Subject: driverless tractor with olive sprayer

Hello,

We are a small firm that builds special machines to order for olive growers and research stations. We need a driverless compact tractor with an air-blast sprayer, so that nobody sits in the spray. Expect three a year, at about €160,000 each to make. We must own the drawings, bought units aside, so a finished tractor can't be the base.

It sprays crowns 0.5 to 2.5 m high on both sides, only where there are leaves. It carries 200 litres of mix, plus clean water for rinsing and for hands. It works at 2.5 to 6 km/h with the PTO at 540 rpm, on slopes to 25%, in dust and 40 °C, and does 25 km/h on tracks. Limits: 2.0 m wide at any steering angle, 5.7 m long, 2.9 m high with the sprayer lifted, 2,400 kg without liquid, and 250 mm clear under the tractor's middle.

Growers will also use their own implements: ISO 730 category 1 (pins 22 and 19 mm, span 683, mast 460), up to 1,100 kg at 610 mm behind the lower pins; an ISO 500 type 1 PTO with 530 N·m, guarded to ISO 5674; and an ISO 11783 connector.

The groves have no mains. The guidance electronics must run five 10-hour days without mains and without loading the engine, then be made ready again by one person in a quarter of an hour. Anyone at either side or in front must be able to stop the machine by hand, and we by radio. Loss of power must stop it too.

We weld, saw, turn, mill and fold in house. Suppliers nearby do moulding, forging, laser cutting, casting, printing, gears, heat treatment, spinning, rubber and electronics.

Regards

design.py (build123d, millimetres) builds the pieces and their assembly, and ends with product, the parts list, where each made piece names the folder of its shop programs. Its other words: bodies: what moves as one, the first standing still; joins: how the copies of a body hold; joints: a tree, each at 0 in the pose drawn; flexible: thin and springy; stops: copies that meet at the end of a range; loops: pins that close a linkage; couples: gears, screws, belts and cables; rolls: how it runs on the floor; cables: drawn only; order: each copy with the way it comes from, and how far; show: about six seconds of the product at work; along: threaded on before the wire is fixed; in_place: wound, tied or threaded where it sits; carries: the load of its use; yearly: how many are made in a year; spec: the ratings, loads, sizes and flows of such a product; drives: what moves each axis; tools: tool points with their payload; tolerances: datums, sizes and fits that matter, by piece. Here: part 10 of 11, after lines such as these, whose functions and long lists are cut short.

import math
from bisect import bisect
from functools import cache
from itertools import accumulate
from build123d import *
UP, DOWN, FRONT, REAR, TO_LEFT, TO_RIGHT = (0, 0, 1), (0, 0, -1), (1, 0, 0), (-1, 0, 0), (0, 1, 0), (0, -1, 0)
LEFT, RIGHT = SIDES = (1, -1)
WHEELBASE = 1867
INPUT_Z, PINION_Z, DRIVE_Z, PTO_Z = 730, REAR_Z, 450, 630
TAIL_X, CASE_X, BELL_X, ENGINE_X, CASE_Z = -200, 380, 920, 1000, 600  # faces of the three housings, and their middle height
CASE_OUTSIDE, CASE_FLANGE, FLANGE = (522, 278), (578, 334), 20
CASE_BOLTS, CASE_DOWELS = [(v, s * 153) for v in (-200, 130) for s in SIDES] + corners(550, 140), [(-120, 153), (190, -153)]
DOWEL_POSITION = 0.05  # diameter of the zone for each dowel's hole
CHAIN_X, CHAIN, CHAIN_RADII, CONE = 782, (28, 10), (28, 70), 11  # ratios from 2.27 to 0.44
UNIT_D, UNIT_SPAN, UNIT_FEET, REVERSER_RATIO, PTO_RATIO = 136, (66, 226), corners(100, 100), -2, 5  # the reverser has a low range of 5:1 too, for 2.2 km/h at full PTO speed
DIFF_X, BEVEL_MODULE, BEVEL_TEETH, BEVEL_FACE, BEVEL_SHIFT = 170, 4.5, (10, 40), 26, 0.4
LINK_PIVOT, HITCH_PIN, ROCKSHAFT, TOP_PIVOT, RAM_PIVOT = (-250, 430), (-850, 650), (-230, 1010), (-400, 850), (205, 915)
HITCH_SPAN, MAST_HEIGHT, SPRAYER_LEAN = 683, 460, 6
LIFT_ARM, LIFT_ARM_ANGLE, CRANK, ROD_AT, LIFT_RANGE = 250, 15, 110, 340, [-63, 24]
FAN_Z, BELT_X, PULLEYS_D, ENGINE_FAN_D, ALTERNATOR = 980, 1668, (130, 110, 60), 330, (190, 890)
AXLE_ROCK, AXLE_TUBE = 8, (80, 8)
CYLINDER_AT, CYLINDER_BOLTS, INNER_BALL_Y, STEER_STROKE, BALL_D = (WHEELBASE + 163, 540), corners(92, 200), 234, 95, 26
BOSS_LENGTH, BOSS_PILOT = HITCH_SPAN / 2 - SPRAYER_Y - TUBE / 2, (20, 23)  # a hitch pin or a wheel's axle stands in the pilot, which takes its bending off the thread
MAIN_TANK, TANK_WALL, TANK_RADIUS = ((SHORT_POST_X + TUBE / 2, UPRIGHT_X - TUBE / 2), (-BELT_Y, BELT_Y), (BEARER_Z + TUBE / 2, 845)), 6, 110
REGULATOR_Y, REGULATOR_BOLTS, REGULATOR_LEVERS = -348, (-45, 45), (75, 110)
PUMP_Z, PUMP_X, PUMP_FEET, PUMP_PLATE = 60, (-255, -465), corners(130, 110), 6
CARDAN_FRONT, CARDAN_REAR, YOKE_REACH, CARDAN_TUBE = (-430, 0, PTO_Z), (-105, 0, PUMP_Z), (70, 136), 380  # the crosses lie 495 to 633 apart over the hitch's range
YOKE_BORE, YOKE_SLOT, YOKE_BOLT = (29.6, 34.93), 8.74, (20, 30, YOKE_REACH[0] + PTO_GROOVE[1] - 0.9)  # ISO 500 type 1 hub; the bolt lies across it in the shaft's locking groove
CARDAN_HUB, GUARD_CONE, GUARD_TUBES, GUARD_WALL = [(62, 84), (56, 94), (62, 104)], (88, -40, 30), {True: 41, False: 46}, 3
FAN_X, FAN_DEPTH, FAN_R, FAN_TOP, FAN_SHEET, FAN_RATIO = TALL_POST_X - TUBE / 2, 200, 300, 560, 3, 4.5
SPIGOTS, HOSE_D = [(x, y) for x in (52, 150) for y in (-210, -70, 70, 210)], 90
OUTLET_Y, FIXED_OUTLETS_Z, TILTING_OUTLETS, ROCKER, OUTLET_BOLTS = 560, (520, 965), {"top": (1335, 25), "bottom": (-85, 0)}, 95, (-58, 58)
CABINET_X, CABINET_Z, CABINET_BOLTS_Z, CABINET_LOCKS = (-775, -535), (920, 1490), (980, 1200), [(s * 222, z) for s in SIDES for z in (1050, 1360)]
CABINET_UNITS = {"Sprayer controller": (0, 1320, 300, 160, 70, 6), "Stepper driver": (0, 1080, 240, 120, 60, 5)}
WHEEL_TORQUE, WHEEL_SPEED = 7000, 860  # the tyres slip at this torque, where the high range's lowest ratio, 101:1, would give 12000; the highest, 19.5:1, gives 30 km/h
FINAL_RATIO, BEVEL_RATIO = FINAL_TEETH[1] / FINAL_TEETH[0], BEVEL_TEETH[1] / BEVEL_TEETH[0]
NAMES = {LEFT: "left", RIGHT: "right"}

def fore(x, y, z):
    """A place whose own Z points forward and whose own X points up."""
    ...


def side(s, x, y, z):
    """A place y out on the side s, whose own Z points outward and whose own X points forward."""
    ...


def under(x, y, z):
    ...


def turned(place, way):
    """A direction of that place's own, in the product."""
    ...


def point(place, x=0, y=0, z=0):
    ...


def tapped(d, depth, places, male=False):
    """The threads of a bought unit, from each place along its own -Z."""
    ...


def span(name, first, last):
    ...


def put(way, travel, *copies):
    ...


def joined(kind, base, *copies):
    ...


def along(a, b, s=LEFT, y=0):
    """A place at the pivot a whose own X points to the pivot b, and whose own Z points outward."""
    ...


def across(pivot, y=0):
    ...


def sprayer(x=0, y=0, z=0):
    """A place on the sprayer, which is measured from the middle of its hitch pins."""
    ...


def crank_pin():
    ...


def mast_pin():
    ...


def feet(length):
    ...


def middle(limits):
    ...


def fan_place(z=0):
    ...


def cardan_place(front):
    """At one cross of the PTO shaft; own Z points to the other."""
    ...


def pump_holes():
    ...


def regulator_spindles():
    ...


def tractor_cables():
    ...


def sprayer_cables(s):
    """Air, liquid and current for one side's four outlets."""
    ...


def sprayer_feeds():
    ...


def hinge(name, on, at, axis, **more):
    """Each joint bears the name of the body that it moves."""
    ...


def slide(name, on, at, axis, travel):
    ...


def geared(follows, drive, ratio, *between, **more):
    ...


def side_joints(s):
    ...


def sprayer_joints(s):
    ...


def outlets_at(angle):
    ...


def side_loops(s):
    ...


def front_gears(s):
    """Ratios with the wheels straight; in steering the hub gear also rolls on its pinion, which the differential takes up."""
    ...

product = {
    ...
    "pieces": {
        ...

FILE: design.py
        "Rim lug": {"folder": "rim_lug", "material": "mild steel S235", "finish": "#e8e8e4 paint"},
        "Rear disc": {"folder": "rear_disc", "material": "mild steel S235", "finish": "#e8e8e4 paint"},
        "Front disc": {"folder": "front_disc", "material": "mild steel S235", "finish": "#e8e8e4 paint"},
        "Bolt M14x30": {"bought": "ISO4017 M14x30"},
        "Bolt M14x20": {"bought": "ISO4017 M14x20"},
        "Base rail": {"folder": "base_rail", "material": "mild steel S235", "finish": "#a4a6a8 paint"},
        "Bearer": {"folder": "bearer", "material": "mild steel S235", "finish": "#a4a6a8 paint"},
        "Tall post": {"folder": "tall_post", "material": "mild steel S235", "finish": "#a4a6a8 paint"},
        "Outlet arm": {"folder": "outlet_arm", "material": "mild steel S235", "finish": "#a4a6a8 paint"},
        "Front belt beam": {"folder": "front_belt_beam", "material": "structural steel S355", "finish": "#a4a6a8 paint"},
        "Rear belt beam": {"folder": "rear_belt_beam", "material": "mild steel S235", "finish": "#a4a6a8 paint"},
        "Front upright": {"folder": "front_upright", "material": "mild steel S235", "finish": "#a4a6a8 paint"},
        "Middle upright": {"folder": "middle_upright", "material": "mild steel S235", "finish": "#a4a6a8 paint"},
        "Short post": {"folder": "short_post", "material": "mild steel S235", "finish": "#a4a6a8 paint"},
        "Wheel beam": {"folder": "wheel_beam", "material": "mild steel S235", "finish": "#a4a6a8 paint"},
        "Wheel leg": {"folder": "wheel_leg", "material": "mild steel S235", "finish": "#a4a6a8 paint"},
        "Mast stay": {"folder": "mast_stay", "material": "mild steel S235", "finish": "#a4a6a8 paint"},
        "Outlet rail": {"folder": "outlet_rail", "material": "mild steel S235", "finish": "#a4a6a8 paint"},
        "Boss": {"folder": "boss", "material": "structural steel S355", "finish": "#a4a6a8 paint"},
        "Mast lug": {"folder": "mast_lug", "material": "structural steel S355", "finish": "#a4a6a8 paint"},
        "Mast": {"folder": "mast", "material": "structural steel S355", "finish": "#a4a6a8 paint"},
        "Side rail": {"folder": "side_rail", "material": "mild steel S235", "finish": "#a4a6a8 paint"},
        "Pump plate": {"folder": "pump_plate", "material": "mild steel S235", "finish": "#a4a6a8 paint"},
        "Outlet bracket": {"folder": "outlet_bracket", "material": "mild steel S235", "finish": "#a4a6a8 paint"},
        "Rocker": {"folder": "rocker", "material": "mild steel S235", "finish": "#a4a6a8 paint"},
        "Main tank": {"folder": "main_tank", "material": "HDPE", "finish": "#d2c420 plastic"},
        "Wash tank": {"folder": "wash_tank", "material": "HDPE", "finish": "#8fb4d4 plastic"},
        "Rinse tank": {"folder": "rinse_tank", "material": "HDPE", "finish": "#7fa8cc plastic"},
        "Rinse tank strap": {"folder": "rinse_tank_strap", "material": "mild steel S235", "finish": "#7fa8cc paint"},
        "Fan front plate": {"folder": "fan_front_plate", "material": "mild steel S235", "finish": "#5a3428 paint"},
        "Fan back plate": {"folder": "fan_back_plate", "material": "mild steel S235", "finish": "#5a3428 paint"},
        "Fan wrapper": {"folder": "fan_wrapper", "material": "mild steel S235", "finish": "#5a3428 paint"},
        "Fan top": {"folder": "fan_top", "material": "mild steel S235", "finish": "#5a3428 paint"},
        "Spigot": {"folder": "spigot", "material": "mild steel S235", "finish": "#5a3428 paint"},
        "Inlet guard": {"folder": "inlet_guard", "material": "mild steel S235", "finish": "#141416 paint"},
        "Fan disc": {"folder": "fan_disc", "material": "mild steel S235", "finish": "#9a9ca0 paint"},
        "Fan ring": {"folder": "fan_ring", "material": "mild steel S235", "finish": "#9a9ca0 paint"},
        "Fan blade": {"folder": "fan_blade", "material": "mild steel S235", "finish": "#9a9ca0 paint"},
        "Fan shaft": {"folder": "fan_shaft", "material": "structural steel S355", "finish": "#9a9ca0 paint"},
        "Outlet": {"folder": "outlet", "material": "PA12", "finish": "#4a3a2c plastic"},
        "Fan gearbox case": {"bought": "planetary step-up gearbox 1:4.5", "finish": "#55585c paint", "grams": 9000, "threads": tapped(10, 30, [under(*f, 0) for f in UNIT_FEET])},
        "Fan gearbox input": {"bought": "planetary step-up gearbox 1:4.5", "finish": "steel", "grams": 1500},
        "Fan gearbox output": {"bought": "planetary step-up gearbox 1:4.5", "finish": "steel", "grams": 1500},
        "Pump body": {"bought": "diaphragm pump 70 l/min, 40 bar, 540 rpm, with through shaft", "finish": "#a02820 paint", "grams": 10500, "threads": tapped(8, 20, pump_holes())},
        "Pump shaft": {"bought": "diaphragm pump 70 l/min, 40 bar, 540 rpm, with through shaft", "finish": "steel", "grams": 2500},
        "End yoke": {"bought": "telescopic PTO drive shaft, series 2, six splines, with its guard and chains", "finish": "#232326 paint", "grams": 1100, "threads": tapped(10, YOKE_BOLT[1] - 10, [side(LEFT, YOKE_BOLT[0], -10, YOKE_BOLT[2])])},
        "Cardan cross": {"bought": "telescopic PTO drive shaft, series 2, six splines, with its guard and chains", "finish": "steel", "grams": 300},
        "Outer cardan tube": {"bought": "telescopic PTO drive shaft, series 2, six splines, with its guard and chains", "finish": "#232326 paint", "grams": 2600},
        "Inner cardan tube": {"bought": "telescopic PTO drive shaft, series 2, six splines, with its guard and chains", "finish": "#232326 paint", "grams": 2000},
        "Support rim": {"bought": "wheel 4.00-8 with sealed roller bearing 20", "finish": "#9ca0b0 paint", "grams": 1900},
        "Support tyre": {"bought": "wheel 4.00-8 with sealed roller bearing 20", "finish": "black rubber", "grams": 1700, "material": "rubber NR"},
        "Mast cap": {"bought": "ribbed tube end cap 25", "finish": "#9a9ca0 plastic", "grams": 8, "material": "rubber EPDM"},
        "Sonar": {"bought": "ultrasonic canopy sensor 12 V, 4 m", "finish": "#6a6460 plastic", "grams": 260, "threads": tapped(6, 16, [under(0, 0, 0)])},
        "Mast clip": {"bought": "tube clip 25 with a cable lug", "finish": "#6a6460 plastic", "grams": 25},
        "Tank lid": {"bought": "vented tank lid 200", "finish": "black plastic", "grams": 320},
        "Tap": {"bought": "hand-wash tap", "finish": "white plastic", "grams": 30},
        "Nozzle": {"bought": "hollow-cone spray nozzle with anti-drip body and swivel stud M8", "finish": "brass", "grams": 70, "threads": [{"male": True, "d": 8, "pitch": -1.25, "from": [0, 0, 0], "to": [0, 0, -16]}]},
        "Regulator": {"bought": "spray control unit 40 bar with bypass regulator and filter", "finish": "#3a3430 paint", "grams": 2400, "threads": tapped(8, 20, [under(0, y, 0) for y in REGULATOR_BOLTS]) + tapped(12, 16, regulator_spindles())},
        "Suction valve": {"bought": "three-way suction valve with 50 mesh filter and drain cock, 100 l/min, EPDM seals", "finish": "black plastic", "grams": 1100},
        "Regulator knob": {"bought": "pressure knob of the spray control unit, on its M12 spindle", "finish": "#d02818 plastic", "grams": 60, "threads": tapped(12, 15, [(0, 0, 0)], male=True)},
        "Regulator lever": {"bought": "section valve lever of the spray control unit, on its M12 cartridge", "finish": "#d02818 plastic", "grams": 25, "threads": tapped(12, 15, [fore(0, 0, 0)], male=True)},
        "Solenoid valve": {"bought": "solenoid spray valve 12 V 10 W", "finish": "#3a3430 paint", "grams": 320, "threads": tapped(6, 10, [(0, 0, 0)], male=True)},
        "Tilt motor": {"bought": "stepper gear motor 12 V 2.8 A with 30:1 worm box and encoder", "finish": "#4a4440 paint", "grams": 1900},
        "Tilt disc": {"bought": "stepper gear motor 12 V 2.8 A with 30:1 worm box and encoder", "finish": "aluminium", "grams": 260, "threads": tapped(6, 8, [(x, -10, 8) for x in (-40, 40)])},
        "Cabinet": {"bought": "steel control cabinet 570 x 500 x 240 with a row of glands, IP66", "finish": "#b8b4ac paint", "grams": 11000, "threads": tapped(5, 8, [fore(CABINET_X[1], *k) for k in CABINET_LOCKS])},
        "Cabinet door": {"bought": "cabinet door 570 x 500 with gasket", "finish": "#bcb8ac paint", "grams": 3800},
        "Sprayer controller": {"bought": "sprayer controller 12 V, CAN, 8 valve outputs, 2 sonar inputs", "finish": "#303236 paint", "grams": 1400, "threads": tapped(6, 16, feet(CABINET_UNITS["Sprayer controller"][2]))},
        "Stepper driver": {"bought": "four-axis stepper driver 12 V 3 A", "finish": "#303236 paint", "grams": 900, "threads": tapped(6, 16, feet(CABINET_UNITS["Stepper driver"][2]))},
        "Lock screw": {"bought": "knurled lock screw M5 x 25", "finish": "black plastic", "grams": 14, "threads": tapped(5, 25, [(0, 0, 0)], male=True)},
        "Yoke screw": {"bought": "ISO4762 M10x55"},
        "Front cardan guard": {"bought": "telescopic PTO drive shaft, series 2, six splines, with its guard and chains", "finish": "#e0b818 plastic", "grams": 480},
        "Rear cardan guard": {"bought": "telescopic PTO drive shaft, series 2, six splines, with its guard and chains", "finish": "#e0b818 plastic", "grams": 510},
        "Pump shield": {"bought": "implement input shield for a PTO shaft, ISO 4254-1", "finish": "#e0b818 plastic", "grams": 480},
        "Crush sleeve M8x40": {"folder": "crush_sleeve_m8x40", "material": "mild steel S235", "finish": "#a4a6a8 paint"},
        "Cap screw M8x55": {"bought": "ISO4762 M8x55"},
        "Bung 25x3": {"bought": "blind grommet, hole 25, wall 3", "finish": "black rubber", "material": "rubber NBR"},
        "Grommet 16x4": {"bought": "grommet, hole 16, wall 4", "finish": "black rubber", "material": "rubber NBR"},
        "Tank outlet 25x6": {"bought": "push-in tank outlet with lip seal and hose tail, hole 25, wall 6", "finish": "black rubber", "material": "rubber NBR"},
        "Tank outlet 16x6": {"bought": "push-in tank outlet with lip seal and hose tail, hole 16, wall 6", "finish": "black rubber", "material": "rubber NBR"},
        "Bolt M8x55": {"bought": "ISO4017 M8x55"},
        "Button screw M5x25": {"bought": "ISO7380 M5x25"},
        "Cap screw M6x12": {"bought": "ISO4762 M6x12"},
        "Pivot screw 20x130": {"bought": "shoulder screw 20 x 130, M16, class 12.9", "finish": "#c8a648 paint", "material": "steel", "threads": tapped(16, 18, [(0, 0, -130)], male=True)},
        "Lower link pin": {"bought": "screw-in lower link pin, category 1, 22 with pilot 20 and M16", "finish": "zinc steel", "material": "steel", "threads": tapped(16, 18, [(0, 0, 1 - BOSS_PILOT[1])], male=True)},
        "Top link pin": {"bought": "top link pin, category 1, 19 x 76, with flag", "finish": "zinc steel", "material": "steel"},
        "Linch pin": {"bought": "linch pin 11 with spring clip of 2.5 wire", "finish": "#c8a648 paint", "material": "steel"},
        "Linch ring": {"bought": "linch pin 11 with spring clip of 2.5 wire", "finish": "#c8a648 paint", "material": "spring steel", "flexible": True},
    },
    "bodies": {
        "chassis": ["Rear housing-1"],
        "PTO layshaft": ["PTO layshaft-1", "PTO gear-1", "PTO clutch output-1", "Bearing NUP206 inner-1", "Circlip 50-1"],
        "PTO": ["PTO stub-1", "PTO gear-2", "Shaft nut M40-1", "Bearing 32010 inner-1", "Bearing 32010 inner-2", "End yoke-2", "Yoke screw-2"],
        "rear differential": ["Final pinion-1", "Final pinion-2", "Diff case-1", "Diff lid-1", "Crown wheel-1", "Side gear-1", "Side gear-2", "Spider gear-1", "Spider gear-2",
            "Diff pin-1", "Brake hub-1", "Brake hub-2", *span("Bearing NUP206 inner", 2, 5), *span("Bolt M10x30", 1, 8), "Bearing 32010 inner-3", "Bearing 32010 inner-4",
            "Spider washer-1", "Spider washer-2"],
        "left rear wheel": ["Bull gear-1", "Axle shaft-1", "Rear hub-1", "Hub washer-1", "Bearing NUP1010 inner-1", "Bearing 6212 inner-1", "Bolt M16x40-1",
            *span("Bolt M16x30", 3, 10), "Rear tyre-1", "Tyre valve-1", "Rear rim-1", *span("Rim lug", 1, 4), "Rear disc-1", *span("Bolt M14x30", 17, 24)],
        "right rear wheel": ["Bull gear-2", "Axle shaft-2", "Rear hub-2", "Hub washer-2", "Bearing NUP1010 inner-2", "Bearing 6212 inner-2", "Bolt M16x40-2",
            *span("Bolt M16x30", 11, 18), "Rear tyre-2", "Tyre valve-3", "Rear rim-2", *span("Rim lug", 5, 8), "Rear disc-2", *span("Bolt M14x30", 25, 32)],
        "engine": ["Input shaft-1", "Fixed sheave-1", "Sliding sheave-2", "Sheave piston-2", "Piston ring-2", "Cylinder seal-3", "Cylinder seal-4", "Driving sheave spring-1",
            "PTO clutch input-1", "Shaft nut M35-2", "Bearing 6206 inner-1", "Bearing NUP206 inner-6", "Circlip 60-2",
            "Crankshaft-1"],
        "front drive": ["Front drive shaft-1", "Drop gear-2", "Bevel pinion-2", "Bearing 6204 inner-1", "Circlip 30-2", "Bearing 6206 inner-2", "Bearing 32008 inner-7",
            "Bearing 32008 inner-8", "Shaft nut M40-3", "Propeller shaft-1", "Coupling sleeve-1", "Set screw-1", "Set screw-2",
            "Shim 40-2", "Front drive clutch hub-1", "Front drive clutch hub-2"],
        "rear pinion": ["Drop gear-1", "Reverser output-1", "Bevel pinion-1", "Circlip 30-1", "Bearing 32008 inner-1", "Bearing 32008 inner-2", "Shaft nut M40-2",
            "Shim 40-1"],
        "variator": ["Variator shaft-1", "Fixed sheave-2", "Sliding sheave-1", "Sheave piston-1", "Piston ring-1", "Cylinder seal-1", "Cylinder seal-2",
            "Driven sheave spring-1", "Reverser input-1", "Shaft nut M35-1", "Bearing NUP206 inner-7", "Circlip 60-1"],
        "rockshaft": [*span("Circlip 60", 5, 10), "Rockshaft-1", "Lift arm-1", "Lift arm-2", "Ram crank-1", "Ram crank-2", "Pivot screw 25x71-1", "Nut M16-1"],
        "ram barrel": ["Ram barrel-1"],
        "ram rod": ["Ram rod-1"],
        "top link": ["Top link-1"],
        "left lower link": ["Lower link-1", "Stabiliser-1", "Bolt M12x25-1", "Bolt M12x25-2",
            "Pivot ball end-1", "Pivot ball-1", "Hitch ball end-1", "Hitch ball-1"],
        "left lift rod": ["Lift rod-1", "Pivot screw 20x40-1", "Pivot screw 20x40-2"],
        "right lower link": ["Lower link-2", "Stabiliser-2", "Bolt M12x25-3", "Bolt M12x25-4",
            "Pivot ball end-2", "Pivot ball-2", "Hitch ball end-2", "Hitch ball-2"],
        "right lift rod": ["Lift rod-2", "Pivot screw 20x40-3", "Pivot screw 20x40-4"],
        "engine fan": ["Engine fan-1"],
        "alternator": ["Alternator pulley-1"],
        "front axle": ["Oil plug-7", "Axle breather-1", *span("Bolt M8x30", 21, 24), *span("Bolt M10x30", 17, 24), "Bearing 32010 outer-5", "Bearing 32010 outer-6",
            "Bearing 32010 inner-7", "Bearing 32010 inner-8", "Bearing 32010 inner-11", "Bearing 32010 inner-12", *span("Bearing 32008 outer", 3, 8), "Seal 35x72-2",
            "Centre housing-1", "Kingpin head-1", "Kingpin head-2", "Axle cover-1", "Trunnion-1", "Nose carrier-1", "Inner axle flange-1", "Inner axle flange-2",
            "Outer axle flange-1", "Outer axle flange-2", "Axle tube-1", "Axle tube-2", "Kingpin tube-1", "Kingpin tube-2", "Kingpin cover-1", "Kingpin cover-2",
            "Needle bearing-1", "Needle bearing-2", "Swivel seal-1", "Swivel seal-2", "Steering barrel-1", *span("Bolt M12x35", 1, 12), "Shaft nut M50-1", "Shaft nut M50-2",
            *span("Cap screw M6x20", 1, 6), *span("Bolt M10x40", 1, 6), *span("Cap screw M10x90", 13, 16),
            "Shim 80-3", "Shim 80-4", *span("Shim 68", 1, 4), "Shaft nut M45-1", "Shaft nut M45-2"],
        "front differential": ["Diff case-2", "Diff lid-2", "Crown wheel-2", "Side gear-3", "Side gear-4", "Spider gear-3", "Spider gear-4", "Diff pin-2",
            *span("Bolt M10x30", 9, 16), "Bearing 32010 inner-5", "Bearing 32010 inner-6", "Bearing 32008 inner-3", "Bearing 32008 inner-5", "Half shaft-1", "Half shaft-2",
            "Half shaft gear-1", "Half shaft gear-2",
            "Spider washer-3", "Spider washer-4"],
        "left swivel": [*span("Bearing 32010 outer", 7, 10), "Bolt M16x40-13", "Bolt M16x40-14", "Swivel case-1", "Hub cover-1", "Steering arm-1", "Outer ball stud-1",
            "End cap 110-1", "Seal 58x80-2", *span("Bolt M8x25", 1, 8),
            "Shim 80-5", "Oil plug-8"],
        "left kingpin shaft": ["Circlip 30-3", "Circlip 30-4", "Bearing 32008 inner-4", "Kingpin shaft-1", "Kingpin gear-1", "Hub pinion-1"],
        "left front wheel": ["Bearing 32010 inner-9", "Bearing 32010 inner-10", "Shaft nut M30-1", "Front hub-1", "Hub gear-1", "Front tyre-1", "Tyre valve-2", "Front rim-1",
            "Front disc-1", *span("Bolt M14x20", 1, 6)],
        "right swivel": [*span("Bearing 32010 outer", 11, 14), "Bolt M16x40-15", "Bolt M16x40-16", "Swivel case-2", "Hub cover-2", "Steering arm-2", "Outer ball stud-2",
            "End cap 110-2", "Seal 58x80-3", *span("Bolt M8x25", 9, 16),
            "Shim 80-6", "Oil plug-9"],
        "right kingpin shaft": ["Circlip 30-5", "Circlip 30-6", "Bearing 32008 inner-6", "Kingpin shaft-2", "Kingpin gear-2", "Hub pinion-2"],
        "right front wheel": ["Bearing 32010 inner-13", "Bearing 32010 inner-14", "Shaft nut M30-2", "Front hub-2", "Hub gear-2", "Front tyre-2", "Tyre valve-4", "Front rim-2",
            "Front disc-2", *span("Bolt M14x20", 7, 12)],
        "steering rod": ["Steering rod-1", "Inner ball stud-1", "Inner ball stud-2"],
        "left track rod": ["Track rod-1"],
        "right track rod": ["Track rod-2"],
        "sprayer": [*span("Bolt M8x80", 9, 12), "Filler cap-1", "Filler cap-2", *span("Rivet nut M6", 63, 76), *span("Button screw M6x12", 50, 53),
            *span("Bolt M8x20", 23, 26), *span("Bolt M6x12", 23, 28), *span("Nut M8", 5, 16), "Bolt M6x35-2", "Bolt M6x35-3", *span("Grommet 25x2", 2, 6), "Base rail-1",
            "Base rail-2", "Bearer-1", "Bearer-2", "Tall post-1", "Tall post-2", *span("Outlet arm", 1, 8), "Front belt beam-1", "Rear belt beam-1", "Front upright-1",
            "Front upright-2", "Middle upright-1", "Middle upright-2", "Short post-1", "Short post-2", "Wheel beam-1", "Wheel leg-1", "Wheel leg-2", "Mast stay-1",
            "Mast stay-2", "Outlet rail-1", "Outlet rail-2", *span("Boss", 1, 4), "Mast lug-1", "Mast lug-2", "Mast-1", "Mast-2", "Side rail-1", "Side rail-2", "Pump plate-1",
            *span("Outlet bracket", 1, 8), "Main tank-1", "Wash tank-1", "Rinse tank-1", "Rinse tank strap-1", "Fan front plate-1", "Fan back plate-1", "Fan wrapper-1",
            "Fan top-1", *span("Spigot", 1, 8), "Inlet guard-1", "Outlet-2", "Outlet-3", "Outlet-6", "Outlet-7", "Fan gearbox case-1", "Pump body-1", "Mast cap-1",
            "Mast cap-2", "Sonar-1", "Sonar-2", "Tank lid-1", "Tap-1", *span("Nozzle", 3, 6), *span("Nozzle", 11, 14), "Regulator-1", "Regulator knob-1", "Regulator lever-1",
            "Regulator lever-2", *span("Solenoid valve", 1, 8), *span("Tilt motor", 1, 4), "Cabinet-1", "Cabinet door-1", "Sprayer controller-1", "Stepper driver-1",
            "Lock screw-1", "Lock screw-2", *span("Crush sleeve M8x40", 3, 16), *span("Bolt M10x30", 25, 28), *span("Cap screw M8x55", 1, 4), *span("Bung 25x3", 1, 4),
            "Grommet 16x4-1", "Tank outlet 25x6-1", "Tank outlet 16x6-1", "Tank outlet 16x6-2", *span("Bolt M8x55", 3, 8), "Button screw M5x25-1", "Button screw M5x25-2",
            "Cap screw M6x12-1", "Cap screw M6x12-2", *span("Cap screw M6x12", 5, 10), "Cap screw M6x12-13", "Cap screw M6x12-14", *span("Cap screw M6x12", 17, 22),
            "Pivot screw 20x130-1", "Pivot screw 20x130-2", "Lower link pin-1", "Lower link pin-2", "Top link pin-1", *span("Linch pin", 1, 3), *span("Linch ring", 1, 3),
            "Pump shield-1", *span("Bolt M8x20", 27, 30), "Bung 25x3-5",
            "Suction valve-1", *span("Rivet nut M6", 77, 78), *span("Bolt M6x16", 33, 34),
            "Mast clip-1", "Mast clip-2"],
        "fan": ["Fan disc-1", "Fan ring-1", *span("Fan blade", 1, 8), "Fan shaft-1", "Fan gearbox output-1"],
        "pump": ["Fan gearbox input-1", "Pump shaft-1", "End yoke-1", "Yoke screw-1"],
        "left top outlet": ["Button screw M6x12-54", "Button screw M6x12-55", "Rocker-1", "Outlet-1", "Nozzle-1", "Nozzle-2", "Tilt disc-1", "Cap screw M6x12-3",
            "Cap screw M6x12-4"],
        "left bottom outlet": ["Button screw M6x12-56", "Button screw M6x12-57", "Rocker-2", "Outlet-4", "Nozzle-7", "Nozzle-8", "Tilt disc-2", "Cap screw M6x12-11",
            "Cap screw M6x12-12"],
        "left support wheel": ["Support rim-1", "Support tyre-1"],
        "right top outlet": ["Button screw M6x12-58", "Button screw M6x12-59", "Rocker-3", "Outlet-5", "Nozzle-9", "Nozzle-10", "Tilt disc-3", "Cap screw M6x12-15",
            "Cap screw M6x12-16"],
        "right bottom outlet": ["Button screw M6x12-60", "Button screw M6x12-61", "Rocker-4", "Outlet-8", "Nozzle-15", "Nozzle-16", "Tilt disc-4", "Cap screw M6x12-23",
            "Cap screw M6x12-24"],
        "right support wheel": ["Support rim-2", "Support tyre-2"],
        "rear cross": ["Cardan cross-1"],
        "inner tube": ["Inner cardan tube-1"],
        "front cross": ["Cardan cross-2"],
        "outer tube": ["Outer cardan tube-1"],
        "front guard": ["Front cardan guard-1"],
        "rear guard": ["Rear cardan guard-1"],
    },
    "joins": [
        # bearing rings, seals, bushes, grommets and hubs, pressed to their shoulders; the tyres are held on their bead seats by their air
        ["Bung 25x3-5", "Pump shield-1", "press"],
        ["Fixed sheave-1", "Input shaft-1", "press"], ["Fixed sheave-2", "Variator shaft-1", "press"], ["Front drive clutch hub-1", "Front drive shaft-1", "press"],
        ["Front drive clutch hub-2", "Propeller shaft-1", "press"],
        *joined("press", "Rear housing-1", "Bearing NUP206 outer-1", "End cap 62-1", "Bearing NUP1010 outer-1", "Dowel-1", "Dowel-2", "Bearing NUP1010 outer-2", *span("Dowel", 3, 6)),
        ["PTO layshaft-1", "Bearing NUP206 inner-1", "press"], *joined("press", "PTO carrier-1", "Bearing 32010 outer-1", "Bearing 32010 outer-2", "Seal 58x80-1"),
        ["PTO stub-1", "Bearing 32010 inner-1", "press"], ["PTO stub-1", "Bearing 32010 inner-2", "press"],
        *joined("press", "Diff case-1", "Diff pin-1", "Bearing 32010 inner-3"), ["Bearing 32010 inner-4", "Diff lid-1", "press"],
        ["Bearing NUP206 outer-2", "Diff carrier-1", "press"], ["Final pinion-1", "Bearing NUP206 inner-2", "press"],
        ["Final pinion-1", "Side gear-2", "press"], ["Axle shaft-1", "Bearing NUP1010 inner-1", "press"],
        *joined("press", "Trumpet-1", "Bearing NUP206 outer-3", "Seal 30x52-1", "Bearing 6212 outer-1", "Seal 80x110-1"),
        *joined("press", "Final pinion-1", "Bearing NUP206 inner-3", "Brake hub-1"), ["Bearing 6212 inner-1", "Axle shaft-1", "press"],
        ["Bearing NUP206 outer-4", "Diff carrier-2", "press"], ["Final pinion-2", "Bearing NUP206 inner-4", "press"],
        ["Final pinion-2", "Side gear-1", "press"], ["Axle shaft-2", "Bearing NUP1010 inner-2", "press"],
        *joined("press", "Trumpet-2", "Bearing NUP206 outer-5", "Seal 30x52-2", "Bearing 6212 outer-2", "Seal 80x110-2"),
        *joined("press", "Final pinion-2", "Bearing NUP206 inner-5", "Brake hub-2"), ["Bearing 6212 inner-2", "Axle shaft-2", "press"],
        *joined("press", "Gear case-1", "Bearing 6206 outer-1", "Bearing 6204 outer-1"),
        *joined("press", "Pinion carrier-1", "Bearing 32008 outer-1", "Bearing 32008 outer-2", "Seal 35x72-1"), ["Bevel pinion-1", "Bearing 32008 inner-1", "press"],
        *joined("press", "Bevel pinion-1", "Bearing 32008 inner-2", "Reverser output-1"), ["Front drive shaft-1", "Bearing 6204 inner-1", "press"],
        ["PTO clutch output-1", "PTO layshaft-1", "press"], ["Input shaft-1", "Bearing 6206 inner-1", "press"], ["Input shaft-1", "PTO clutch input-1", "press"],
        ["Variator shaft-1", "Reverser input-1", "press"], ["Cylinder seal-1", "Sliding sheave-1", "press"], ["Cylinder seal-2", "Sheave piston-1", "press"],
        ["Cylinder seal-3", "Sliding sheave-2", "press"], ["Cylinder seal-4", "Sheave piston-2", "press"],
        *joined("press", "Bell housing-1", "Seal 30x52-3", "Seal 30x52-4", "Bearing NUP206 outer-6", "Bearing NUP206 outer-7", "Bearing 6206 outer-2", "Dowel-7", "Dowel-8"),
        ["Bearing NUP206 inner-6", "Input shaft-1", "press"], ["Bearing NUP206 inner-7", "Variator shaft-1", "press"], ["Bearing 6206 inner-2", "Front drive shaft-1", "press"],
        ["Hose stud-1", "Oil collar-2", "press"], ["Hose stud-2", "Oil collar-1", "press"], ["Bush 60-1", "Left hitch plate-1", "press"],
        ["Bush 60-2", "Right hitch plate-1", "press"], *joined("press", "Diff case-2", "Diff pin-2", "Bearing 32010 inner-5"), ["Bearing 32010 inner-6", "Diff lid-2", "press"],
        ["Half shaft-1", "Side gear-3", "press"], ["Bearing 32008 outer-3", "Outer axle flange-1", "press"],
        ["Half shaft gear-1", "Half shaft-1", "press"], ["Half shaft gear-1", "Bearing 32008 inner-3", "press"],
        *joined("press", "Swivel case-1", "Bearing 32010 outer-7", "Bearing 32010 outer-8", "End cap 110-1"), ["Kingpin tube-1", "Kingpin head-1", "press"],
        ["Kingpin tube-1", "Bearing 32010 inner-7", "press"], ["Kingpin tube-1", "Bearing 32010 inner-8", "press"],
        *joined("press", "Kingpin tube-1", "Needle bearing-1", "Swivel seal-1"), *joined("press", "Kingpin shaft-1", "Kingpin gear-1", "Hub pinion-1"),
        ["Bearing 32008 outer-4", "Kingpin cover-1", "press"], ["Bearing 32008 inner-4", "Kingpin gear-1", "press"],
        *joined("press", "Hub cover-1", "Bearing 32010 outer-9", "Bearing 32010 outer-10", "Seal 58x80-2"), ["Front hub-1", "Bearing 32010 inner-9", "press"],
        ["Front hub-1", "Bearing 32010 inner-10", "press"], ["Hub gear-1", "Front hub-1", "press"],
        ["Half shaft-2", "Side gear-4", "press"], ["Bearing 32008 outer-5", "Outer axle flange-2", "press"], ["Half shaft gear-2", "Half shaft-2", "press"],
        ["Half shaft gear-2", "Bearing 32008 inner-5", "press"], *joined("press", "Swivel case-2", "Bearing 32010 outer-11", "Bearing 32010 outer-12", "End cap 110-2"),
        ["Kingpin tube-2", "Kingpin head-2", "press"], ["Kingpin tube-2", "Bearing 32010 inner-11", "press"], ["Kingpin tube-2", "Bearing 32010 inner-12", "press"],
        *joined("press", "Kingpin tube-2", "Needle bearing-2", "Swivel seal-2"), *joined("press", "Kingpin shaft-2", "Kingpin gear-2", "Hub pinion-2"),
        ["Bearing 32008 outer-6", "Kingpin cover-2", "press"], ["Bearing 32008 inner-6", "Kingpin gear-2", "press"],
        *joined("press", "Hub cover-2", "Bearing 32010 outer-13", "Bearing 32010 outer-14", "Seal 58x80-3"), ["Front hub-2", "Bearing 32010 inner-13", "press"],
        ["Front hub-2", "Bearing 32010 inner-14", "press"], ["Hub gear-2", "Front hub-2", "press"],
        *joined("press", "Nose carrier-1", "Bearing 32008 outer-7", "Bearing 32008 outer-8", "Seal 35x72-2"), ["Bevel pinion-2", "Bearing 32008 inner-7", "press"],
        ["Bearing 32008 inner-8", "Bevel pinion-2", "press"], *joined("press", "Axle bracket-1", "Bush 84-1", "Grommet 36x25-1", "Grommet 36x25-2"),
        *joined("press", "Axle bracket-2", "Bush 84-2", "Grommet 36x25-3", "Grommet 36x25-4"), *joined("press", "Nose tray-1", "Grommet 36x4-1", "Grommet 36x4-2"),
        *joined("press", "Deck-1", *span("Grommet 50x3", 1, 3), *span("Standoff", 1, 4)), *joined("press", "Fuel tank-1", "Grommet 50x5-1", "Tank outlet 12x5-1"),
        ["Filler neck-1", "Grommet 50x5-1", "press"], *joined("press", "Front panel-1", "Grommet 50x2-1", "Grommet 16x2-1", "Grommet 16x2-2"),
        *joined("press", "Rear panel-1", "Grommet 16x2-3", "Grommet 16x2-4"), ["Grommet 25x13-1", "Cowl-1", "press"],
        ["Grommet 25x3-1", "Roof plate-1", "press"], *joined("press", "Gantry beam-1", "Grommet 25x3-2", "Grommet 25x3-3"),
        *joined("press", "Sensor bar-1", "Grommet 25x3-4", *span("Grommet 16x3", 1, 4)), ["Grommet 25x2-1", "Box tray-1", "press"],
        *joined("press", "Rear rim-1", "Tyre valve-1", "Rear tyre-1"), *joined("press", "Front rim-1", "Tyre valve-2", "Front tyre-1"),
        *joined("press", "Rear rim-2", "Tyre valve-3", "Rear tyre-2"), *joined("press", "Front rim-2", "Tyre valve-4", "Front tyre-2"),
        ["Fan shaft-1", "Fan gearbox output-1", "press"], *joined("press", "Fan back plate-1", *span("Bung 25x3", 1, 4)), ["Pump shaft-1", "Fan gearbox input-1", "press"],
        *joined("press", "Wash tank-1", "Grommet 16x4-1", "Filler cap-1"), ["Tap-1", "Grommet 16x4-1", "press"],
        *joined("press", "Main tank-1", "Tank outlet 25x6-1", "Tank outlet 16x6-1"), *joined("press", "Rinse tank-1", "Filler cap-2", "Tank outlet 16x6-2"),
        *joined("press", "Cabinet-1", *span("Grommet 25x2", 2, 6)), ["Mast cap-1", "Mast-1", "press"], ["Mast cap-2", "Mast-2", "press"], ["Mast clip-1", "Mast-1", "clamp"],
        ["Mast clip-2", "Mast-2", "clamp"],
        # circlips in their bores, linch pins by their rings, and the tank's lid behind its barb
        ["Linch ring-1", "Lower link pin-1", "snap"], ["Linch ring-2", "Lower link pin-2", "snap"], ["Linch ring-3", "Top link pin-1", "snap"],
        ["Bore circlip-1", "Trumpet-1", "snap"], ["Bore circlip-2", "Trumpet-2", "snap"], ["Tank lid-1", "Main tank-1", "snap"],
        # MIG fillet welds; the wash tank is welded to the main tank with hot air
        *joined("weld", "Lower link-2", "Pivot ball end-2", "Hitch ball end-2"), *joined("weld", "Axle bracket-2", "Bracket foot-3", "Bracket foot-4"),
        *joined("weld", "Lower link-1", "Pivot ball end-1", "Hitch ball end-1"), *joined("weld", "Axle bracket-1", "Bracket foot-1", "Bracket foot-2"),
        *joined("weld", "Rockshaft-1", "Ram crank-1", "Ram crank-2"), *joined("weld", "Axle tube-1", "Inner axle flange-1", "Outer axle flange-1"),
        *joined("weld", "Axle tube-2", "Inner axle flange-2", "Outer axle flange-2"), ["Trunnion-1", "Axle cover-1", "weld"],
        *joined("weld", "Cab rear beam-1", "Deck rail-1", "Deck rail-2", "Crush sleeve M10x40-1", "Crush sleeve M10x40-2", "Cab rear post-1", "Cab rear post-2"),
        *joined("weld", "Deck rail-1", "Cab front beam-1", "Deck-1", "Arch wall-1"), *joined("weld", "Deck rail-2", "Cab front beam-1", "Deck-1", "Arch wall-2"),
        *joined("weld", "Cab front beam-1", "Cab front post-1", "Cab front post-2", "Crush sleeve M10x40-3", "Crush sleeve M10x40-4"),
        ["Cab top beam-1", "Cab rear post-1", "weld"], ["Cab top beam-1", "Cab rear post-2", "weld"], ["Cab top beam-2", "Cab front post-1", "weld"],
        ["Cab top beam-2", "Cab front post-2", "weld"], *joined("weld", "Cab top beam-1", "Cab top rail-1", "Cab top rail-2"),
        *joined("weld", "Cab top beam-2", "Cab top rail-1", "Cab top rail-2"),
        *joined("weld", "Gantry beam-1", "Gantry post-1", "Gantry post-2", "Crush sleeve M8x50-1", "Crush sleeve M8x50-2"),
        *joined("weld", "Gantry post-1", "Gantry arm-1", "Beacon arm-1"), ["Gantry foot-1", "Gantry arm-1", "weld"], ["Gantry arm-2", "Gantry post-2", "weld"],
        ["Gantry foot-2", "Gantry arm-2", "weld"], *joined("weld", "Sensor bar-1", "Crush sleeve M8x50-3", "Crush sleeve M8x50-4"),
        *joined("weld", "Left outrigger tube-1", "Outrigger cross tube-1", "Outrigger cross tube-2", "Crush sleeve M10x40-5", "Crush sleeve M10x40-6", "Crush sleeve M8x40-1", "Crush sleeve M8x40-2"),
        *joined("weld", "Outrigger tube-1", "Outrigger cross tube-1", "Outrigger cross tube-2", "Crush sleeve M10x40-7", "Crush sleeve M10x40-8"),
        *joined("weld", "Stop post-1", "Post foot-1", "Post cap-1"), *joined("weld", "Box tray-1", "Box end-1", "Box end-2"), *joined("weld", "Rear rim-1", *span("Rim lug", 1, 4)),
        ["Front disc-1", "Front rim-1", "weld"], *joined("weld", "Rear rim-2", *span("Rim lug", 5, 8)), ["Front disc-2", "Front rim-2", "weld"],
        *joined("weld", "Wheel beam-1", "Pump plate-1", "Base rail-1", "Wheel leg-1", "Base rail-2", "Wheel leg-2"),
        *joined("weld", "Base rail-1", "Front upright-1", "Middle upright-1", "Tall post-1", "Boss-1", "Mast stay-1"),
        *joined("weld", "Front upright-1", "Bearer-1", "Front belt beam-1"), ["Bearer-1", "Middle upright-1", "weld"],
        *joined("weld", "Bearer-1", "Tall post-1", "Short post-1"), ["Boss-2", "Wheel leg-1", "weld"],
        *joined("weld", "Tall post-1", *span("Outlet arm", 1, 4), "Crush sleeve M8x40-3", "Crush sleeve M8x40-4", "Crush sleeve M8x40-7", "Crush sleeve M8x40-8"),
        ["Outlet rail-1", "Outlet arm-1", "weld"], ["Outlet rail-1", "Outlet arm-2", "weld"], ["Outlet rail-1", "Outlet arm-3", "weld"],
        ["Outlet rail-1", "Outlet arm-4", "weld"], *joined("weld", "Outlet rail-1", *span("Outlet bracket", 1, 4)),
        *joined("weld", "Base rail-2", "Front upright-2", "Middle upright-2", "Tall post-2", "Boss-3", "Mast stay-2"),
        *joined("weld", "Front upright-2", "Bearer-2", "Front belt beam-1"), ["Bearer-2", "Middle upright-2", "weld"],
        *joined("weld", "Bearer-2", "Tall post-2", "Short post-2"), ["Boss-4", "Wheel leg-2", "weld"],
        *joined("weld", "Tall post-2", *span("Outlet arm", 5, 8), "Crush sleeve M8x40-5", "Crush sleeve M8x40-6", "Crush sleeve M8x40-9", "Crush sleeve M8x40-10"),
        ["Outlet rail-2", "Outlet arm-5", "weld"], ["Outlet rail-2", "Outlet arm-6", "weld"], ["Outlet rail-2", "Outlet arm-7", "weld"],
        ["Outlet rail-2", "Outlet arm-8", "weld"], *joined("weld", "Outlet rail-2", *span("Outlet bracket", 5, 8)), ["Rear belt beam-1", "Short post-1", "weld"],
        ["Rear belt beam-1", "Short post-2", "weld"],
        *joined("weld", "Front belt beam-1", "Mast lug-1", "Mast lug-2", "Mast-1", "Mast-2", "Crush sleeve M8x40-11", "Crush sleeve M8x40-12", "Crush sleeve M8x40-15", "Crush sleeve M8x40-16"),
        ["Mast-1", "Mast stay-1", "weld"], ["Mast-2", "Mast stay-2", "weld"], *joined("weld", "Rear belt beam-1", "Crush sleeve M8x40-13", "Crush sleeve M8x40-14"),
        *joined("weld", "Fan front plate-1", "Fan wrapper-1", "Fan top-1"), *joined("weld", "Fan wrapper-1", "Fan back plate-1", "Fan top-1"),
        ["Fan top-1", "Fan back plate-1", "weld"], *joined("weld", "Fan top-1", *span("Spigot", 1, 8)), *joined("weld", "Fan disc-1", "Fan shaft-1", *span("Fan blade", 1, 8)),
        ["Fan ring-1", "Fan blade-1", "weld"], ["Fan ring-1", "Fan blade-2", "weld"], ["Fan ring-1", "Fan blade-3", "weld"], ["Fan ring-1", "Fan blade-4", "weld"],
        ["Fan ring-1", "Fan blade-5", "weld"], ["Fan ring-1", "Fan blade-6", "weld"], ["Fan ring-1", "Fan blade-7", "weld"], ["Fan ring-1", "Fan blade-8", "weld"],
        ["Wash tank-1", "Main tank-1", "weld"],
        # blind rivet nuts
        *joined("crimp", "Wheel beam-1", *span("Rivet nut M6", 77, 78)),
        *joined("crimp", "Nose tray-1", *span("Rivet nut M6", 1, 6)), *joined("crimp", "Cab front post-1", "Rivet nut M6-7", "Rivet nut M6-8", *span("Rivet nut M6", 11, 14)),
        *joined("crimp", "Cab front post-2", "Rivet nut M6-9", "Rivet nut M6-10", *span("Rivet nut M6", 15, 18)),
        *joined("crimp", "Cab rear post-1", "Rivet nut M6-19", "Rivet nut M6-20"), *joined("crimp", "Cab rear post-2", "Rivet nut M6-21", "Rivet nut M6-22"),
        *joined("crimp", "Cab top beam-1", "Rivet nut M6-23", "Rivet nut M6-24"), *joined("crimp", "Cab top beam-2", "Rivet nut M6-25", "Rivet nut M6-26"),
        *joined("crimp", "Cab top rail-1", *span("Rivet nut M6", 27, 29)), *joined("crimp", "Cab top rail-2", *span("Rivet nut M6", 30, 32)),
        *joined("crimp", "Lamp arm-1", "Rivet nut M6-33", "Rivet nut M6-34"), *joined("crimp", "Lamp arm-2", "Rivet nut M6-35", "Rivet nut M6-36"),
        *joined("crimp", "Roof plate-1", *span("Rivet nut M6", 37, 42)), *joined("crimp", "Rear solar foot-1", "Rivet nut M6-43", "Rivet nut M6-44"),
        *joined("crimp", "Front solar foot-1", "Rivet nut M6-45", "Rivet nut M6-46"), *joined("crimp", "Sensor bar-1", *span("Rivet nut M6", 47, 50)),
        *joined("crimp", "Left outrigger tube-1", "Rivet nut M6-51", "Rivet nut M6-52"), *joined("crimp", "Outrigger tube-1", "Rivet nut M6-53", "Rivet nut M6-54"),
        *joined("crimp", "Outrigger cross tube-2", "Rivet nut M6-55", "Rivet nut M6-56"), *joined("crimp", "Box tray-1", *span("Rivet nut M5", 1, 4)),
        *joined("crimp", "Bottle rack-1", "Rivet nut M6-57", "Rivet nut M6-58"), *joined("crimp", "Lower shield-1", "Rivet nut M6-59", "Rivet nut M6-60"),
        *joined("crimp", "Upper shield-1", "Rivet nut M6-61", "Rivet nut M6-62"), ["Rivet nut M6-63", "Outlet arm-1", "crimp"], ["Rivet nut M6-64", "Outlet arm-2", "crimp"],
        ["Rivet nut M6-65", "Outlet arm-3", "crimp"], ["Rivet nut M6-66", "Outlet arm-4", "crimp"], ["Rivet nut M6-67", "Outlet arm-5", "crimp"],
        ["Rivet nut M6-68", "Outlet arm-6", "crimp"], ["Rivet nut M6-69", "Outlet arm-7", "crimp"], ["Rivet nut M6-70", "Outlet arm-8", "crimp"],
        ["Rivet nut M6-71", "Base rail-2", "crimp"], ["Rivet nut M6-72", "Bearer-2", "crimp"], *joined("crimp", "Fan back plate-1", *span("Rivet nut M6", 73, 76)),
        *joined("crimp", "PTO shield-1", *span("Rivet nut M6", 79, 82)),
        # windows and solar glass, bonded with polyurethane
        *joined("glue", "Front panel-1", "Window-1", "Window-2"), ["Solar glass-1", "Solar frame-1", "glue"],
    ],

    "joints": [
        *side_joints(RIGHT)[:1],
        hinge("rear differential", "chassis", (DIFF_X, 0, PINION_Z), TO_LEFT),
        *(hinge(name, "chassis", (x, 0, z), FRONT) for name, x, z in (
            ("rear pinion", 320, PINION_Z), ("front drive", 650, DRIVE_Z), ("variator", CHAIN_X, PINION_Z), ("engine", CHAIN_X, INPUT_Z), ("engine fan", BELT_X, FAN_Z),
            ("PTO layshaft", 0, INPUT_Z), ("PTO", TAIL_X, PTO_Z))),
        hinge("alternator", "chassis", (BELT_X, *ALTERNATOR), FRONT),
        hinge("front axle", "chassis", (WHEELBASE, 0, DRIVE_Z), FRONT, range=[-AXLE_ROCK, AXLE_ROCK]),
        hinge("front differential", "front axle", (WHEELBASE, 0, DRIVE_Z), TO_LEFT),
        # The piston's ends stop the steering
        slide("steering rod", "front axle", across(CYLINDER_AT), TO_LEFT, [-STEER_STROKE, STEER_STROKE]),
        hinge("rockshaft", "chassis", across(ROCKSHAFT), TO_LEFT, range=LIFT_RANGE),
        hinge("ram barrel", "chassis", across(RAM_PIVOT), TO_LEFT, range=[-10, 10]),
        slide("ram rod", "ram barrel", across(RAM_PIVOT), turned(along(RAM_PIVOT, crank_pin()), FRONT), [-102, 88]),
        *side_joints(RIGHT)[1:], *side_joints(LEFT),
        hinge("sprayer", "right lower link", across(HITCH_PIN), TO_LEFT, range=[-25, 45]),
        hinge("top link", "chassis", across(TOP_PIVOT), TO_LEFT, range=[-60, 30]),
        *sprayer_joints(LEFT), *sprayer_joints(RIGHT),
        # The PTO shaft, as a chain of its crosses and tubes that ends in the pump's bearings
        hinge("front cross", "PTO", CARDAN_FRONT, turned(cardan_place(True), FRONT), range=[-45, 45]),
        hinge("outer tube", "front cross", CARDAN_FRONT, turned(cardan_place(True), TO_LEFT), range=[-45, 45]),
        slide("inner tube", "outer tube", CARDAN_FRONT, turned(cardan_place(True), UP), [-80, 120]),
        hinge("rear cross", "inner tube", point(cardan_place(False)), turned(cardan_place(False), TO_LEFT), range=[-45, 45]),
        hinge("pump", "rear cross", point(cardan_place(False)), TO_LEFT, range=[-45, 45]),
        # The shaft turns inside its guard, which the chains hold still
        *(hinge(name, tube, point(cardan_place(front), z=CARDAN_HUB[0][1] + 5), turned(cardan_place(True), UP)) for name, tube, front in (("front guard", "outer tube", True), ("rear guard", "inner tube", False))),
        hinge("fan", "sprayer", point(fan_place()), turned(sprayer(), FRONT)),
    ],
    "stops": [{"joint": "front axle", "at": s * AXLE_ROCK, "between": [f"Axle tube-{k}", f"Frame rail-{k}"]} for k, s in enumerate(SIDES, 1)],
    "loops": [
        *side_loops(LEFT), *side_loops(RIGHT),
        {"between": ["ram rod", "rockshaft"], "at": across(crank_pin()), "axis": TO_LEFT},
        {"between": ["top link", "sprayer"], "at": across(mast_pin()), "axis": TO_LEFT},
        {"between": ["left lower link", "sprayer"], "at": across(HITCH_PIN, HITCH_SPAN / 2), "axis": TO_LEFT},
        *({"between": ["pump", "sprayer"], "at": point(sprayer(middle(PUMP_X) + 90 * s, 0, PUMP_Z)), "axis": turned(sprayer(), FRONT)} for s in SIDES),
    ],
    "couples": [
        geared("rear differential", "right rear wheel", -FINAL_RATIO, "Final pinion-2", "Bull gear-2"),
        geared("left rear wheel", "rear differential", -1 / FINAL_RATIO, "Bull gear-1", "Final pinion-1"),
        geared("rear pinion", "rear differential", -BEVEL_RATIO, "Bevel pinion-1", "Crown wheel-1"),
        # With the front drive's clutch shut. The controller opens it beyond 15 degrees of lock and above 12 km/h
        geared("front drive", "rear pinion", -1, "Drop gear-2", "Drop gear-1"),
        geared("front differential", "front drive", -1 / BEVEL_RATIO, "Crown wheel-2", "Bevel pinion-2"),
        *front_gears(LEFT), *front_gears(RIGHT),
        # In the high forward range. The reverser also has a low range, neutral and reverse
        geared("variator", "rear pinion", REVERSER_RATIO, "Reverser input-1", "Reverser output-1", unit=True),
        {"follows": "engine", "drive": "variator", "between": ["Fixed sheave-1", "Fixed sheave-2"], "belt": "Variator chain-1"},
        {"follows": "engine fan", "drive": "engine", "between": ["Engine fan-1", "Crankshaft-1"], "belt": "Fan belt-1"},
        {"follows": "alternator", "drive": "engine", "between": ["Alternator pulley-1", "Crankshaft-1"], "belt": "Fan belt-1"},
        # With the PTO clutch shut; it is switched apart from travel
        geared("PTO layshaft", "engine", 1 / PTO_RATIO, "PTO clutch output-1", "PTO clutch input-1", unit=True),
        geared("PTO", "PTO layshaft", -1, "PTO gear-2", "PTO gear-1"),
        # The fan's gearbox is turned by the pump's shaft, which follows the PTO through the crosses
        geared("fan", "PTO", FAN_RATIO, "Fan gearbox output-1", "Fan gearbox input-1", unit=True),
    ],
    "rolls": {"along": FRONT, "driven_by": "right rear wheel", "wheels": [[f"{NAMES[s]} {end} wheel", f"{end.title()} tyre-{k}"] for k, s in enumerate(SIDES, 1) for end in ("rear", "front")]},
    "drives": [
        # The engine drives all four wheels, and this is their torque together. The brakes of the others are shut valves and self-locking worms
        {"joint": "right rear wheel", "by": ["Engine block-1", "Crankshaft-1"], "rated": WHEEL_TORQUE, "peak": WHEEL_TORQUE, "speed": WHEEL_SPEED, "brake": True},
        {"joint": "steering rod", "by": ["Steering barrel-1", "Steering rod-1"], "rated": 15000, "peak": 16500, "speed": 190, "brake": True},
        {"joint": "rockshaft", "by": ["Ram barrel-1", "Ram rod-1"], "rated": 6600, "peak": 9400, "speed": 60, "brake": True},
        *({"joint": f"{NAMES[s]} {level} outlet", "by": [f"Tilt motor-{k}", f"Tilt disc-{k}"], "rated": 12, "peak": 18, "speed": 30, "brake": True}
          for k, (s, level) in enumerate([(s, level) for s in SIDES for level in TILTING_OUTLETS], 1)),
    ],
    "tools": [{"on": "Main tank-1", "at": point(sprayer(*map(middle, MAIN_TANK))), "payload_kg": 200}],
    # Rails. 12 V: alternator 75 A and starter battery 55 Ah (250 A fuse) -> starter -> fuse box. 10 A -> interface board (7 A fuse), whose relay the safety controller holds in -> fuel solenoid 1 A,
    #   brake release 1.2 A, steering valve 2 A; 40 A -> vehicle controller -> starter solenoid through its relay, governor, hitch valve 2 A, transmission valve 3 A, front drive, reverser and PTO valves, ram and steering sensors,
    #   lamps and beacon 24 A; 25 A -> sprayer. Each cable has a core for the return, and a strap earths the enclosure past its rubber mounts.
    # 24 V: fuel cell 1200 W and solar panel 140 W -> charge controller 40 A -> battery 55 Ah -> computer 75 W (with receiver, camera, router and scanner on its ports) and safety controller,
    #   which reads the three stop buttons and the radio stop: an open chain stops the engine and lets the springs apply the brakes.
    #   The fuel cell holds the bottles' valves open only while it runs and its leak sensor reads under 1%.
    # Sprayer: 12 V and the computer's CAN from the fuse box -> implement connector -> sprayer controller (20 A) -> 8 valves 0.8 A, 2 sonars, stepper driver -> 4 tilt motors 2.8 A with their encoders.
    "cables": [*tractor_cables(), *sprayer_feeds(), *sprayer_cables(LEFT), *sprayer_cables(RIGHT)],
    "show": [
        {"move": {"rockshaft": -12, "steering rod": 0, "right rear wheel": 0, **outlets_at(0)}, "seconds": 1},
        {"move": {"rockshaft": -12, "right rear wheel": 45, **outlets_at(15)}, "seconds": 1.2, "steady": True},
        {"move": {"rockshaft": -12, "right rear wheel": 90, **outlets_at(-15)}, "seconds": 1.2, "steady": True},
        {"move": {"rockshaft": 20, "steering rod": 26, "right rear wheel": 110, **outlets_at(0)}, "seconds": 1.3},
        {"move": {"rockshaft": 0, "steering rod": -26, "right rear wheel": 135}, "seconds": 1.5},
    ],
    "spec": {"grams": 2100000, "volts": 12, "loads": [{"joint": "PTO", "newton_metres": 530}, {"joint": "rockshaft", "newton_metres": 8500}, {"on": "Step-1", "newtons": 1000, "way": DOWN}],
             "flows": [{"of": "air", "bar": 0.02, "in": point(fan_place(FAN_DEPTH - 10)), "out": point(sprayer(FAN_X - SPIGOTS[0][0], SPIGOTS[0][1], FAN_TOP + 40)), "bore": 70}]},
    "carries": [{"on": ["Main tank-1"], "newtons": 2000}],
    # The two dowels that line up the shafts' bearings in gear case and bell housing are reamed to position, each pair in the set-up of its joint face
    "tolerances": {name: {"general": "ISO 2768-mK", "datums": [face, *holes], "features": [{"at": hole, "size": "H7", "position": DOWEL_POSITION} for hole in holes]} for name, face, holes in (
        ("Gear case", (0, CASE_FLANGE[1] / 2 - 14, 0), [(v, y, 6) for v, y in CASE_DOWELS]),
        ("Bell housing", (CASE_Z - INPUT_Z, CASE_FLANGE[1] / 2 - 14, 0), [(CASE_Z - INPUT_Z + v, -y, 6) for v, y in CASE_DOWELS]))},
    # Screws go in with medium thread lock, studs and glands with thread sealant, and the joints of the housings with flange sealant. Nuts and shims set the taper roller bearings and the bevels' mesh
    "order": [
        {"put": ["Rear housing-1"]}, put(REAR, 30, "Bearing NUP206 outer-1", "Bearing NUP206 inner-1"), put(REAR, 20, *span("Oil plug", 1, 3)),
        {"group": "PTO layshaft", "steps": [
            {"put": ["PTO layshaft-1"]}, put(REAR, 80, "PTO gear-1"), put(REAR, 40, "Circlip 50-1")]},
        put(FRONT, 580, "@PTO layshaft"), put(REAR, 20, "End cap 62-1"),
        {"group": "PTO", "steps": [
            {"put": ["PTO carrier-1"]}, put(FRONT, 30, "Bearing 32010 outer-1", "Bearing 32010 inner-1"), put(REAR, 30, "Bearing 32010 outer-2", "Bearing 32010 inner-2"),
            put(REAR, 20, "Seal 58x80-1"), put(REAR, 160, "PTO stub-1"), put(FRONT, 60, "PTO gear-2"), put(FRONT, 20, "Shaft nut M40-1")]},
        put(REAR, 80, "@PTO"), put(REAR, 50, *span("Bolt M8x30", 1, 4)),
        {"group": "rear differential", "steps": [
            {"put": ["Diff case-1"]}, put(TO_RIGHT, 130, "Crown wheel-1"), put(TO_LEFT, 100, "Side gear-1"), put(TO_LEFT, 80, "Spider washer-1", "Spider washer-2"),
            put(TO_LEFT, 80, "Spider gear-1", "Spider gear-2"),
            put(FRONT, 150, "Diff pin-1"), put(TO_LEFT, 50, "Side gear-2"), put(TO_LEFT, 30, "Diff lid-1"), put(TO_LEFT, 50, *span("Bolt M10x30", 1, 8)),
            put(TO_RIGHT, 30, "Bearing 32010 outer-3", "Bearing 32010 inner-3"), put(TO_LEFT, 30, "Bearing 32010 outer-4", "Bearing 32010 inner-4")]},
        put(FRONT, 330, "@rear differential"),
        {"group": "left diff carrier", "steps": [
            {"put": ["Diff carrier-1"]}, put(TO_LEFT, 30, "Bearing NUP206 outer-2", "Bearing NUP206 inner-2"), put(TO_LEFT, 120, "Final pinion-1"), put(TO_RIGHT, 80, "Shim 80-1")]},
        put(TO_LEFT, 120, "@left diff carrier"), put(TO_LEFT, 50, *span("Bolt M8x30", 5, 8)), put(TO_LEFT, 40, "Bearing NUP1010 outer-1", "Bearing NUP1010 inner-1"),
        {"group": "left axle shaft", "steps": [
            {"put": ["Axle shaft-1"]}, put(TO_RIGHT, 110, "Bull gear-1")]},
        put(TO_LEFT, 170, "@left axle shaft"), put(TO_LEFT, 40, "Dowel-1", "Dowel-2"),
        {"group": "left trumpet", "steps": [
            {"put": ["Trumpet-1"]}, put(TO_RIGHT, 110, "Bearing NUP206 outer-3", "Bearing NUP206 inner-3"), put(TO_LEFT, 400, "Seal 30x52-1")]},
        put(TO_LEFT, 560, "@left trumpet"), put(TO_LEFT, 60, *span("Bolt M12x40", 1, 10)), put(TO_LEFT, 90, "Bearing 6212 outer-1", "Bearing 6212 inner-1"),
        put(TO_LEFT, 70, "Bore circlip-1"), put(TO_LEFT, 60, "Seal 80x110-1"), put(TO_LEFT, 390, "Brake case-1", "Brake hub-1"), put(TO_LEFT, 100, *span("Bolt M8x80", 1, 4)),
        put(TO_LEFT, 70, "Rear hub-1"), put(TO_LEFT, 10, "Hub washer-1"), put(TO_LEFT, 60, "Bolt M16x40-1"),
        {"group": "right diff carrier", "steps": [
            {"put": ["Diff carrier-2"]}, put(TO_RIGHT, 30, "Bearing NUP206 outer-4", "Bearing NUP206 inner-4"), put(TO_RIGHT, 120, "Final pinion-2"), put(TO_LEFT, 80, "Shim 80-2")]},
        put(TO_RIGHT, 120, "@right diff carrier"), put(TO_RIGHT, 50, *span("Bolt M8x30", 9, 12)),
        put(TO_RIGHT, 40, "Bearing NUP1010 outer-2", "Bearing NUP1010 inner-2"),
        {"group": "right axle shaft", "steps": [
            {"put": ["Axle shaft-2"]}, put(TO_LEFT, 110, "Bull gear-2")]},
        put(TO_RIGHT, 170, "@right axle shaft"), put(TO_RIGHT, 40, "Dowel-3", "Dowel-4"),
        {"group": "right trumpet", "steps": [
            {"put": ["Trumpet-2"]}, put(TO_LEFT, 110, "Bearing NUP206 outer-5", "Bearing NUP206 inner-5"), put(TO_RIGHT, 400, "Seal 30x52-2")]},
        put(TO_RIGHT, 560, "@right trumpet"), put(TO_RIGHT, 60, *span("Bolt M12x40", 11, 20)), put(TO_RIGHT, 90, "Bearing 6212 outer-2", "Bearing 6212 inner-2"),
        put(TO_RIGHT, 70, "Bore circlip-2"), put(TO_RIGHT, 60, "Seal 80x110-2"), put(TO_RIGHT, 390, "Brake case-2", "Brake hub-2"),
        put(TO_RIGHT, 100, *span("Bolt M8x80", 5, 8)), put(TO_RIGHT, 70, "Rear hub-2"), put(TO_RIGHT, 10, "Hub washer-2"), put(TO_RIGHT, 60, "Bolt M16x40-2"),
        put(FRONT, 40, "Dowel-5", "Dowel-6"),
